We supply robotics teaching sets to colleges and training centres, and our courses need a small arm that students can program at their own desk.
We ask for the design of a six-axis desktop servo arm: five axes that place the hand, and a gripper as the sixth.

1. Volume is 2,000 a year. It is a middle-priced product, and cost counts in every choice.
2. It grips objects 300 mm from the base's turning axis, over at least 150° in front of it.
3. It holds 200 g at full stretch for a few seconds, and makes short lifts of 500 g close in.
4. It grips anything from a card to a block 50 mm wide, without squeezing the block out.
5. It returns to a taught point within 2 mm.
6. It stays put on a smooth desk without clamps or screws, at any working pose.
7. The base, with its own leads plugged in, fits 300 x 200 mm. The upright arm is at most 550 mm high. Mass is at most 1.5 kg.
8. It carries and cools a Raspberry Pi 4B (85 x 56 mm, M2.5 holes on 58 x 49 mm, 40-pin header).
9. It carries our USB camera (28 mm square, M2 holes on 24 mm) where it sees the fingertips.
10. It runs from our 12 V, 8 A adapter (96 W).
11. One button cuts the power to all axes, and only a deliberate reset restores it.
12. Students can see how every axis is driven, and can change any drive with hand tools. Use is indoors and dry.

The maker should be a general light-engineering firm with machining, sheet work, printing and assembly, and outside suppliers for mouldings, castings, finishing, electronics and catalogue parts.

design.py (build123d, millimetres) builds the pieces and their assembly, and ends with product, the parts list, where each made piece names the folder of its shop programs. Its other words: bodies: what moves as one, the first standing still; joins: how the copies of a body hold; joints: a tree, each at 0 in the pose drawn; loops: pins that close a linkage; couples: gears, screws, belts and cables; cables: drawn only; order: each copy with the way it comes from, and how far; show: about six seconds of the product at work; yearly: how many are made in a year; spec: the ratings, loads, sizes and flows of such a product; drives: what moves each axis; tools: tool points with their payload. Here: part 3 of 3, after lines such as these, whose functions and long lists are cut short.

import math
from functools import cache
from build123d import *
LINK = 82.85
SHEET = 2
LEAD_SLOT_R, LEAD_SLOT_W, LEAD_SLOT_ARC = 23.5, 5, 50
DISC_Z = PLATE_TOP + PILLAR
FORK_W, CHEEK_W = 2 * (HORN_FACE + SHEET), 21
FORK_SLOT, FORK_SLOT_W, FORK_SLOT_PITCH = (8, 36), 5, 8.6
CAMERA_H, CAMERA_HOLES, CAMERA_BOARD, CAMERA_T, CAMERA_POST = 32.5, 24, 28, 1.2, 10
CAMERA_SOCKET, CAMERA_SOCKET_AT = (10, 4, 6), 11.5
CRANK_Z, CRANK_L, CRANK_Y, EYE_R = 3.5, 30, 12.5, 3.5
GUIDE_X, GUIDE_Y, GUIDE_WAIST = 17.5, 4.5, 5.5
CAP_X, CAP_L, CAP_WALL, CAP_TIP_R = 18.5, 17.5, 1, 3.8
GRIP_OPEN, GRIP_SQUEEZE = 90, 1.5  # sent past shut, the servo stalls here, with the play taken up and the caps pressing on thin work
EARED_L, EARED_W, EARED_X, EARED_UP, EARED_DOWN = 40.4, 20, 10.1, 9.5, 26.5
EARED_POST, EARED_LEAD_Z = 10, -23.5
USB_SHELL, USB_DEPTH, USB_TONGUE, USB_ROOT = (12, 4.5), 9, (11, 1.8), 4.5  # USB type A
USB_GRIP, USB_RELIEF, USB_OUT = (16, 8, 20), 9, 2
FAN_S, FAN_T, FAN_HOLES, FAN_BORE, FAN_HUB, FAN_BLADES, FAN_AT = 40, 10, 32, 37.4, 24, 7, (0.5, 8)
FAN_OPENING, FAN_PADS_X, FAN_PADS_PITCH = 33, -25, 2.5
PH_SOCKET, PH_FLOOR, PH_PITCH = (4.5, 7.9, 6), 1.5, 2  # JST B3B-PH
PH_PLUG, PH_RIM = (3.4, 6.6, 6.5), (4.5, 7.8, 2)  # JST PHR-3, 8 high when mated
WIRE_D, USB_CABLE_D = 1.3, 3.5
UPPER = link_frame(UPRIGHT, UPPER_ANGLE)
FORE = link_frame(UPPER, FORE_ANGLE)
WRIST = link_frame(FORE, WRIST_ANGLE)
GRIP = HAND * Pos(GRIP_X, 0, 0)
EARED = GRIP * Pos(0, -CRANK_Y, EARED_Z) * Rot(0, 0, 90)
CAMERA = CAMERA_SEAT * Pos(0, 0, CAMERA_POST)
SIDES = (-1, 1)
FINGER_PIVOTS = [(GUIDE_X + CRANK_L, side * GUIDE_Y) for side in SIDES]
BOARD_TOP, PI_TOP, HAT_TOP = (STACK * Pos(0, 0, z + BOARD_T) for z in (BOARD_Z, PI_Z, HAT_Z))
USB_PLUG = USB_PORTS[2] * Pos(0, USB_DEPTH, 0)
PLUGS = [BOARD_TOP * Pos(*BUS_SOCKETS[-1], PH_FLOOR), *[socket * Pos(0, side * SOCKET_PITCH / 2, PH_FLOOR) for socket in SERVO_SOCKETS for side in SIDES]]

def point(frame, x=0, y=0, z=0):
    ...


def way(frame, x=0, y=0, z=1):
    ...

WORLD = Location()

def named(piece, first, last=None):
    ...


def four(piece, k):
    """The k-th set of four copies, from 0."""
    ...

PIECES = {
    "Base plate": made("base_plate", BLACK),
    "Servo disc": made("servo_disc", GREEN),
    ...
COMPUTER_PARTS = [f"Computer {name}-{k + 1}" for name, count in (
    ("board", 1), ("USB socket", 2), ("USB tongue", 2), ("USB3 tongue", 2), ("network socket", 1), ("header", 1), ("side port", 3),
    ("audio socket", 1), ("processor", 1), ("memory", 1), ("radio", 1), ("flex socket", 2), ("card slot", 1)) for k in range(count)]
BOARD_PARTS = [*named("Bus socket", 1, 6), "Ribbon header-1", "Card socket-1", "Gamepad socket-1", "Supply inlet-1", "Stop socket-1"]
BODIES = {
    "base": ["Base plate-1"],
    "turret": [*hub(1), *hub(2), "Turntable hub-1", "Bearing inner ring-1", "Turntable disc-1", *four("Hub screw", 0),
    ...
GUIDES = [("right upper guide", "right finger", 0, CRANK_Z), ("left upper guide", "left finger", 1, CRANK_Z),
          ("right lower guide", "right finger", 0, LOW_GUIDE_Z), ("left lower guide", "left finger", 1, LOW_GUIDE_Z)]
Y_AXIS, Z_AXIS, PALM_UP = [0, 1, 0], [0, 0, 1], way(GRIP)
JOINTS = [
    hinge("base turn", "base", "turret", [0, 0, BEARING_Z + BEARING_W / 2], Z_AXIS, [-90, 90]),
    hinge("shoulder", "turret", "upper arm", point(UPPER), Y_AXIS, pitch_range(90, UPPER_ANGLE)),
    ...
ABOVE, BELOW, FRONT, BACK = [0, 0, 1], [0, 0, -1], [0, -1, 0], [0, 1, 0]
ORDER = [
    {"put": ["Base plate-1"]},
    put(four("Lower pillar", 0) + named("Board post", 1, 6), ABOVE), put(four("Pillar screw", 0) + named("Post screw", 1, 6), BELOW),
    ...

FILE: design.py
JOINS = [
    *[[copy, sheet, "press"] for k, sheet in enumerate([*named("Servo holder", 1, 3), "Roll holder-1"]) for copy in four("Clinch nut", k)],
    *[[copy, "Hand mount-1", "press"] for copy in named("Clinch nut", 17, 18)],
    *[[copy, "Palm-1", "press"] for copy in (*named("Pivot spacer", 1, 2), "Crank seat-1")],
    ["Bearing inner ring-1", "Turntable hub-1", "press"],
    *[[copy, "Expansion board-1", "solder"] for copy in BOARD_PARTS + ["Power switch-1"]],
    *[[copy, "Computer board-1", "solder"] for copy in COMPUTER_PARTS[1:] if "tongue" not in copy],
    *[[f"Computer {kind} tongue-{k}", f"Computer USB socket-{n}", "press"] for n, kind in enumerate(("USB", "USB3"), 1) for k in (1, 2)],
    ["Stacking header-1", "Cooling board-1", "solder"], ["Display socket-1", "Cooling board-1", "solder"],
    ["Camera lens-1", "Camera board-1", "glue"],
    ["Camera glass-1", "Camera lens-1", "glue"], ["Camera socket-1", "Camera board-1", "solder"], ["Display glass-1", "Display board-1", "glue"],
    ["Ribbon-1", "Ribbon plug-1", "crimp"], ["Ribbon-1", "Ribbon plug-2", "crimp"],
    # Plugs, headers and the card are held by their spring contacts, and pull out by hand
    ["Stacking header-1", "Computer header-1", "press"], ["Display board-1", "Display socket-1", "press"], ["Memory card-1", "Computer card slot-1", "press"],
    ["Ribbon plug-1", "Ribbon header-1", "press"], ["Ribbon plug-2", "Stacking header-1", "press"],
    ["USB plug shell-1", "Computer USB socket-2", "press"], ["Lead plug-1", "Bus socket-6", "press"],
    *[[f"Lead plug-{k}", f"Bus servo socket-{k // 2}", "press"] for k in range(2, 12)],
    *[[f"Finger cap-{k}", f"Finger-{k}", "press"] for k in (1, 2)],
]

Y = (0, 1, 0)


def cable(d, finish, stations):
    """stations: body and point; the cable runs smoothly from each to the next."""
    at = [Vector(p) for _, p in stations]
    steps = [(b - a).normalized() for a, b in zip(at, at[1:])]
    ways = [(a + b).normalized() for a, b in zip([steps[0], *steps], [*steps, steps[-1]])]
    return {"d": d, "finish": finish, "through": [[body, [round(v, 2) for v in p], [round(v, 3) for v in w]] for (body, _), p, w in zip(stations, at, ways)]}


def on(body, frame, *rows):
    """rows: a point in that frame, and the way in which the lead's three cores lie side by side there."""
    return [(body, Vector(point(frame, *p)), Vector(way(frame, *across)).normalized() * (WIRE_D + 0.1)) for p, across in rows]

def plugged(body, k):
    """A lead's first 3 mm, out of plug k; every plug has ground in its cavity at -y."""
    across = Vector(way(PLUGS[k], 0, PH_PITCH, 0))
    return [(body, Vector(point(PLUGS[k], z=PH_PLUG[2] + out)), across) for out in (0, 3)]


def bus_lead(*parts):
    """Ground, 7.4 V and data."""
    stations = [station for part in parts for station in part]
    return [cable(WIRE_D, "black rubber", [(body, p + across * core) for body, p, across in stations]) for core in (-1, 0, 1)]


def woven_lead(body, frame, next_body, next_frame, k):
    """From plug k along the fork, in at one slot, out at the other and over the idler. Its loop stays by the web, 4 short of what the next holder sweeps."""
    slot, cheek_y, flat = FORK_SLOT_PITCH / 2, FORK_W / 2 - SHEET / 2, (0, 0, -1)
    return bus_lead(
        plugged(body, k),
        on(body, frame, ((20, 24.5, -slot), flat), ((32, 26.5, -slot), flat), ((43, 25.5, -slot), flat), ((48.5, cheek_y, -slot), flat),
           ((49, 13, -slot), (1, 0, -4)), ((52.5, 8, 0), (1, 0, -1)), ((56, 13, slot), (1, 0, -4)), ((57, cheek_y, slot), flat),
           ((63, 26.5, slot), flat), ((72, 29, slot), flat), ((LINK, 29.5, slot / 2), flat)),
        on(next_body, next_frame, ((9, 26.5, slot), flat)),
        plugged(next_body, k + 1)[::-1])


def single(d, finish, *parts):
    return cable(d, finish, [(body, point(frame, *p)) for body, frame, points in parts for p in points])


USB_TAIL = USB_DEPTH + USB_OUT + USB_GRIP[2] + USB_RELIEF
SLEEVE = [(28, 6, 37), (26, 9.5, 31.5), (24.5, 13.5, 26)]
SOCKET_LOW = CAMERA_SOCKET[1] / 2 - CAMERA_SOCKET_AT

# Supply: a 12 V 8 A adapter at the T inlet feeds the expansion board through a 10 A fuse and the transistor Q1, which the slide switch turns on.
# 7.4 V, limited to 10 A, from converter U1 with Q3 and Q4: servos 1 to 6 (3.2 A each at stall, 1.5 A the gripper), each with its own driver and
#   potentiometer, by the chain of six bus leads from socket J7, wired pin to pin. A servo pulses its motor, so at rest it takes its stall
#   current times the square of its share of the stall torque: the stretched arm holds itself on 1.2 A and its payload on 4.8 A, and lifts
#   that on 7.2 A at most. Shoulder, elbow and wrist stalled together take 9.6 A; with the computer that is 7.2 A from the adapter.
#   The bus plugs are rated 2 A for good. A breaker (shunt R15, U12, U13) averages the rail's current over 10 s and trips at 2 A: after
#   5 s at 4.8 A, or 2 s at 10 A. The bus controller reads the same current, so that it can draw the arm in before that.
#   The stop button SW3 and the breaker clear the latch U11, which holds U1 off, whatever the controller does, until the reset
#   button SW4 is pressed. The servos have no brakes: without their rail the arm sinks against their gearing.
#   SW3 and SW4 are in the stop box, on a 1 m lead from the stop socket: two ways for the closed loop through SW3, two for SW4.
#   The latch clears when that loop opens, by the button or by the lead being pulled out, and an open loop overrides the reset.
# 5 V, 3 A, from converter U2: computer and cooling board by the keyed ribbon, behind the 2.5 A fuse F2; the spare ports behind the 0.5 A fuse F3;
#   fan (0.18 A) from the cooling board's Q1 by its two leads; camera (0.15 A) from the computer's USB socket by its own cable.
# 3.3 V, 0.5 A, from regulator U3: bus controller U4, gamepad controller U8, latch, breaker and micro:bit socket. The display takes the computer's 3.3 V.
CABLES = [
    *bus_lead(plugged("base", 0),
              on("base", WORLD, ((-53, -7, 46), Y), ((-46, -7.5, 45), Y), ((-36, -8, 36), Y), ((-22, -9, 28), Y),
                 ((-8, -10, 24), Y), ((-1, -8, 30), Y), ((-8, -5, 37), Y), ((-13, -5, 41), Y)),
              plugged("base", 1)[::-1]),
    *bus_lead(plugged("base", 2),
              on("base", WORLD, ((-12, 6, 38), (-1, 2, 0)), ((-5, 13, 35), (-2, 1, 0)), ((1, 21.5, 41), (-1, 0, 0)), ((1, LEAD_SLOT_R, DISC_Z + 1), (-1, 0, 0)),
                 ((5, 26, 58), (-4, 0, 1)), ((4, 33, 67), (-3, -2, 0)), ((-7, 38, 65), (-1, -3, 0)),  # slack for the base's half turn
                 ((-21, 38, 63), (0, -1, 0)), ((-34, 34, 73), (0, -3, -1)), ((-43, 30, 90), (-1, -1, 0))),
              on("turret", WORLD, ((-38, 29, 106), (-1, -1, 0))),
              on("upper arm", UPPER, ((17, 28, 12), (1, 0, -1))),
              plugged("upper arm", 3)[::-1]),
    *woven_lead("upper arm", UPPER, "forearm", FORE, 4),
    *woven_lead("forearm", FORE, "wrist", WRIST, 6),
    *bus_lead(plugged("wrist", 8),
              on("wrist", WRIST, ((15, 24.5, -8), (0, -1, -1)), ((16, 21.5, -16), (1, -2, 0)), ((20, 13, -19), (0, -1, 0)), ((28, 6, -16), (0, -1, 0)),
                 ((36, 4, -12.6), (0, -1, 0))),
              plugged("wrist", 9)[::-1]),
    *bus_lead(plugged("wrist", 10),
              on("wrist", WRIST, *[(p, FRONT) for p in ((36, -4.5, -13), (27, -9, -23), (34, -14, -35), (52, -19, -39.5))]),
              on("hand", GRIP, ((-28, -25, -41), FRONT), ((-11, -30, -39.5), FRONT), ((-3, -31, -39), (-1, -1, 0))),
              on("hand", EARED, *[((EARED_X - EARED_L / 2 - out, 0, EARED_LEAD_Z), Y) for out in (4, 1)])),
    *[single(1, colour, ("wrist", CAMERA, [(SOCKET_LOW, y, -3), (SOCKET_LOW + 4, y, -4.5), (-2, y, -CAMERA_POST - 1), (5, 3 + y / 2, -CAMERA_POST - 6)]),
             ("wrist", WRIST, SLEEVE[:1]))
      for colour, y in (("red plastic", -2.25), ("white plastic", -0.75), ("green plastic", 0.75), ("black plastic", 2.25))],
    single(5, "black rubber", ("wrist", WRIST, SLEEVE)),
    single(USB_CABLE_D, "black rubber",
           ("wrist", WRIST, [SLEEVE[-1], (22, 21, 17), (15, 31, 0)]),
           ("forearm", FORE, [(52, 33, -9), (26, 32, -12), (4, 33, -21)]),
           ("upper arm", UPPER, [(55, 34, -3), (30, 36, 20)]),
           ("base", WORLD, [(-30, 49, 91), (-22, 57, 61), (-24, 47, 35), (-36, 27, 22), (-56, 17, 19),
                            # A loose bight under the board, clear of its posts, pays out as the arm stretches and turns
                            (-100, 16, 18), (-158, 15, 18), (-174, 0, 18), (-158, -15, 18), (-104, -17, 18),
                            (-89, -28, 19), (-90, -45, 21), (-97, -59, 24), (-109, -77, 35), (-121, -93, 49)]),
           ("base", USB_PLUG, [(2, -USB_TAIL - 10, -6), (0, -USB_TAIL - 3, -0.5), (0, -USB_TAIL, 0)])),
    *[single(1, colour, ("base", HAT_TOP * Pos(*FAN_AT), [(-FAN_S / 2, y, 1), (-FAN_S / 2 - 2, y, 2.5), (-FAN_S / 2 - 4.5, y, 2), (FAN_PADS_X - FAN_AT[0], y, 0)]))
      for colour, y in (("red plastic", FAN_PADS_PITCH / 2), ("black plastic", -FAN_PADS_PITCH / 2))],
]

product = {
    "name": "Desktop bus-servo arm with camera and gripper",
    "yearly": 2000,
    "pieces": PIECES,
    "bodies": BODIES,
    "joins": JOINS,
    "joints": JOINTS,
    "couples": [{"follows": "idler crank", "drive": "gripper", "ratio": 1, "between": ["Idler crank-1", "Drive crank-1"]}],
    "loops": [{"between": [body, finger_body], "at": point(GRIP, *FINGER_PIVOTS[side], z + SHEET / 2), "axis": PALM_UP} for body, finger_body, side, z in GUIDES],
    "drives": [  # peak is the stall torque; rated is an estimate, at about half of it
        *[{"joint": joint["name"], "by": [f"Bus servo case-{k}", f"Bus servo output-{k}"], "rated": 0.7, "peak": 1.47, "speed": 200, "brake": False}
          for k, joint in enumerate(JOINTS[:5], 1)],
        {"joint": "gripper", "by": ["Gripper servo case-1", "Gripper servo output-1"], "rated": 0.3, "peak": 0.6, "speed": 300, "brake": False}],
    "tools": [{"on": "Palm-1", "at": point(GRIP, GUIDE_X + CRANK_L + CAP_X, 0, 0), "payload_kg": 0.2}],
    "cables": CABLES,
    "order": ORDER,
    "show": [
        {"move": {"base turn": -45, "gripper": 70}, "seconds": 1},
        {"move": {"shoulder": 85, "elbow": -5, "wrist pitch": -5}, "seconds": 1.3},
        {"move": {"gripper": 25}, "seconds": 0.5},
        {"move": {"shoulder": 40, "elbow": -25, "wrist pitch": -30, "base turn": 50, "wrist roll": 90}, "seconds": 1.5},
        {"move": {"shoulder": 85, "elbow": -5, "wrist pitch": -5}, "seconds": 1},
        {"move": {"gripper": 70}, "seconds": 0.4},
        {"move": {"base turn": 0, "shoulder": 0, "elbow": 0, "wrist pitch": 0, "wrist roll": 0, "gripper": 0}, "seconds": 1.3}],
    "spec": {
        "grams": 1260, "volts": 12, "watts": 96,
        "work": [{"drive": "gripper", "by": "motor", "out": "idler crank", "travel": GRIP_OPEN + GRIP_SQUEEZE, "newtons": 150, "rated": 300}],  # 5 N at each finger
        "loads": [*[{"on": f"Finger-{k}", "newtons": 2.5, "way": BELOW, "at": point(GRIP, GUIDE_X + CRANK_L + CAP_X, side * GUIDE_Y, 0)}  # 500 g, close in
                    for k, side in enumerate(SIDES, 1)],
                  *[{"joint": joint["name"], "newton_metres": 1.47} for joint in JOINTS[:5]], {"joint": "gripper", "newton_metres": 0.6}]},
}
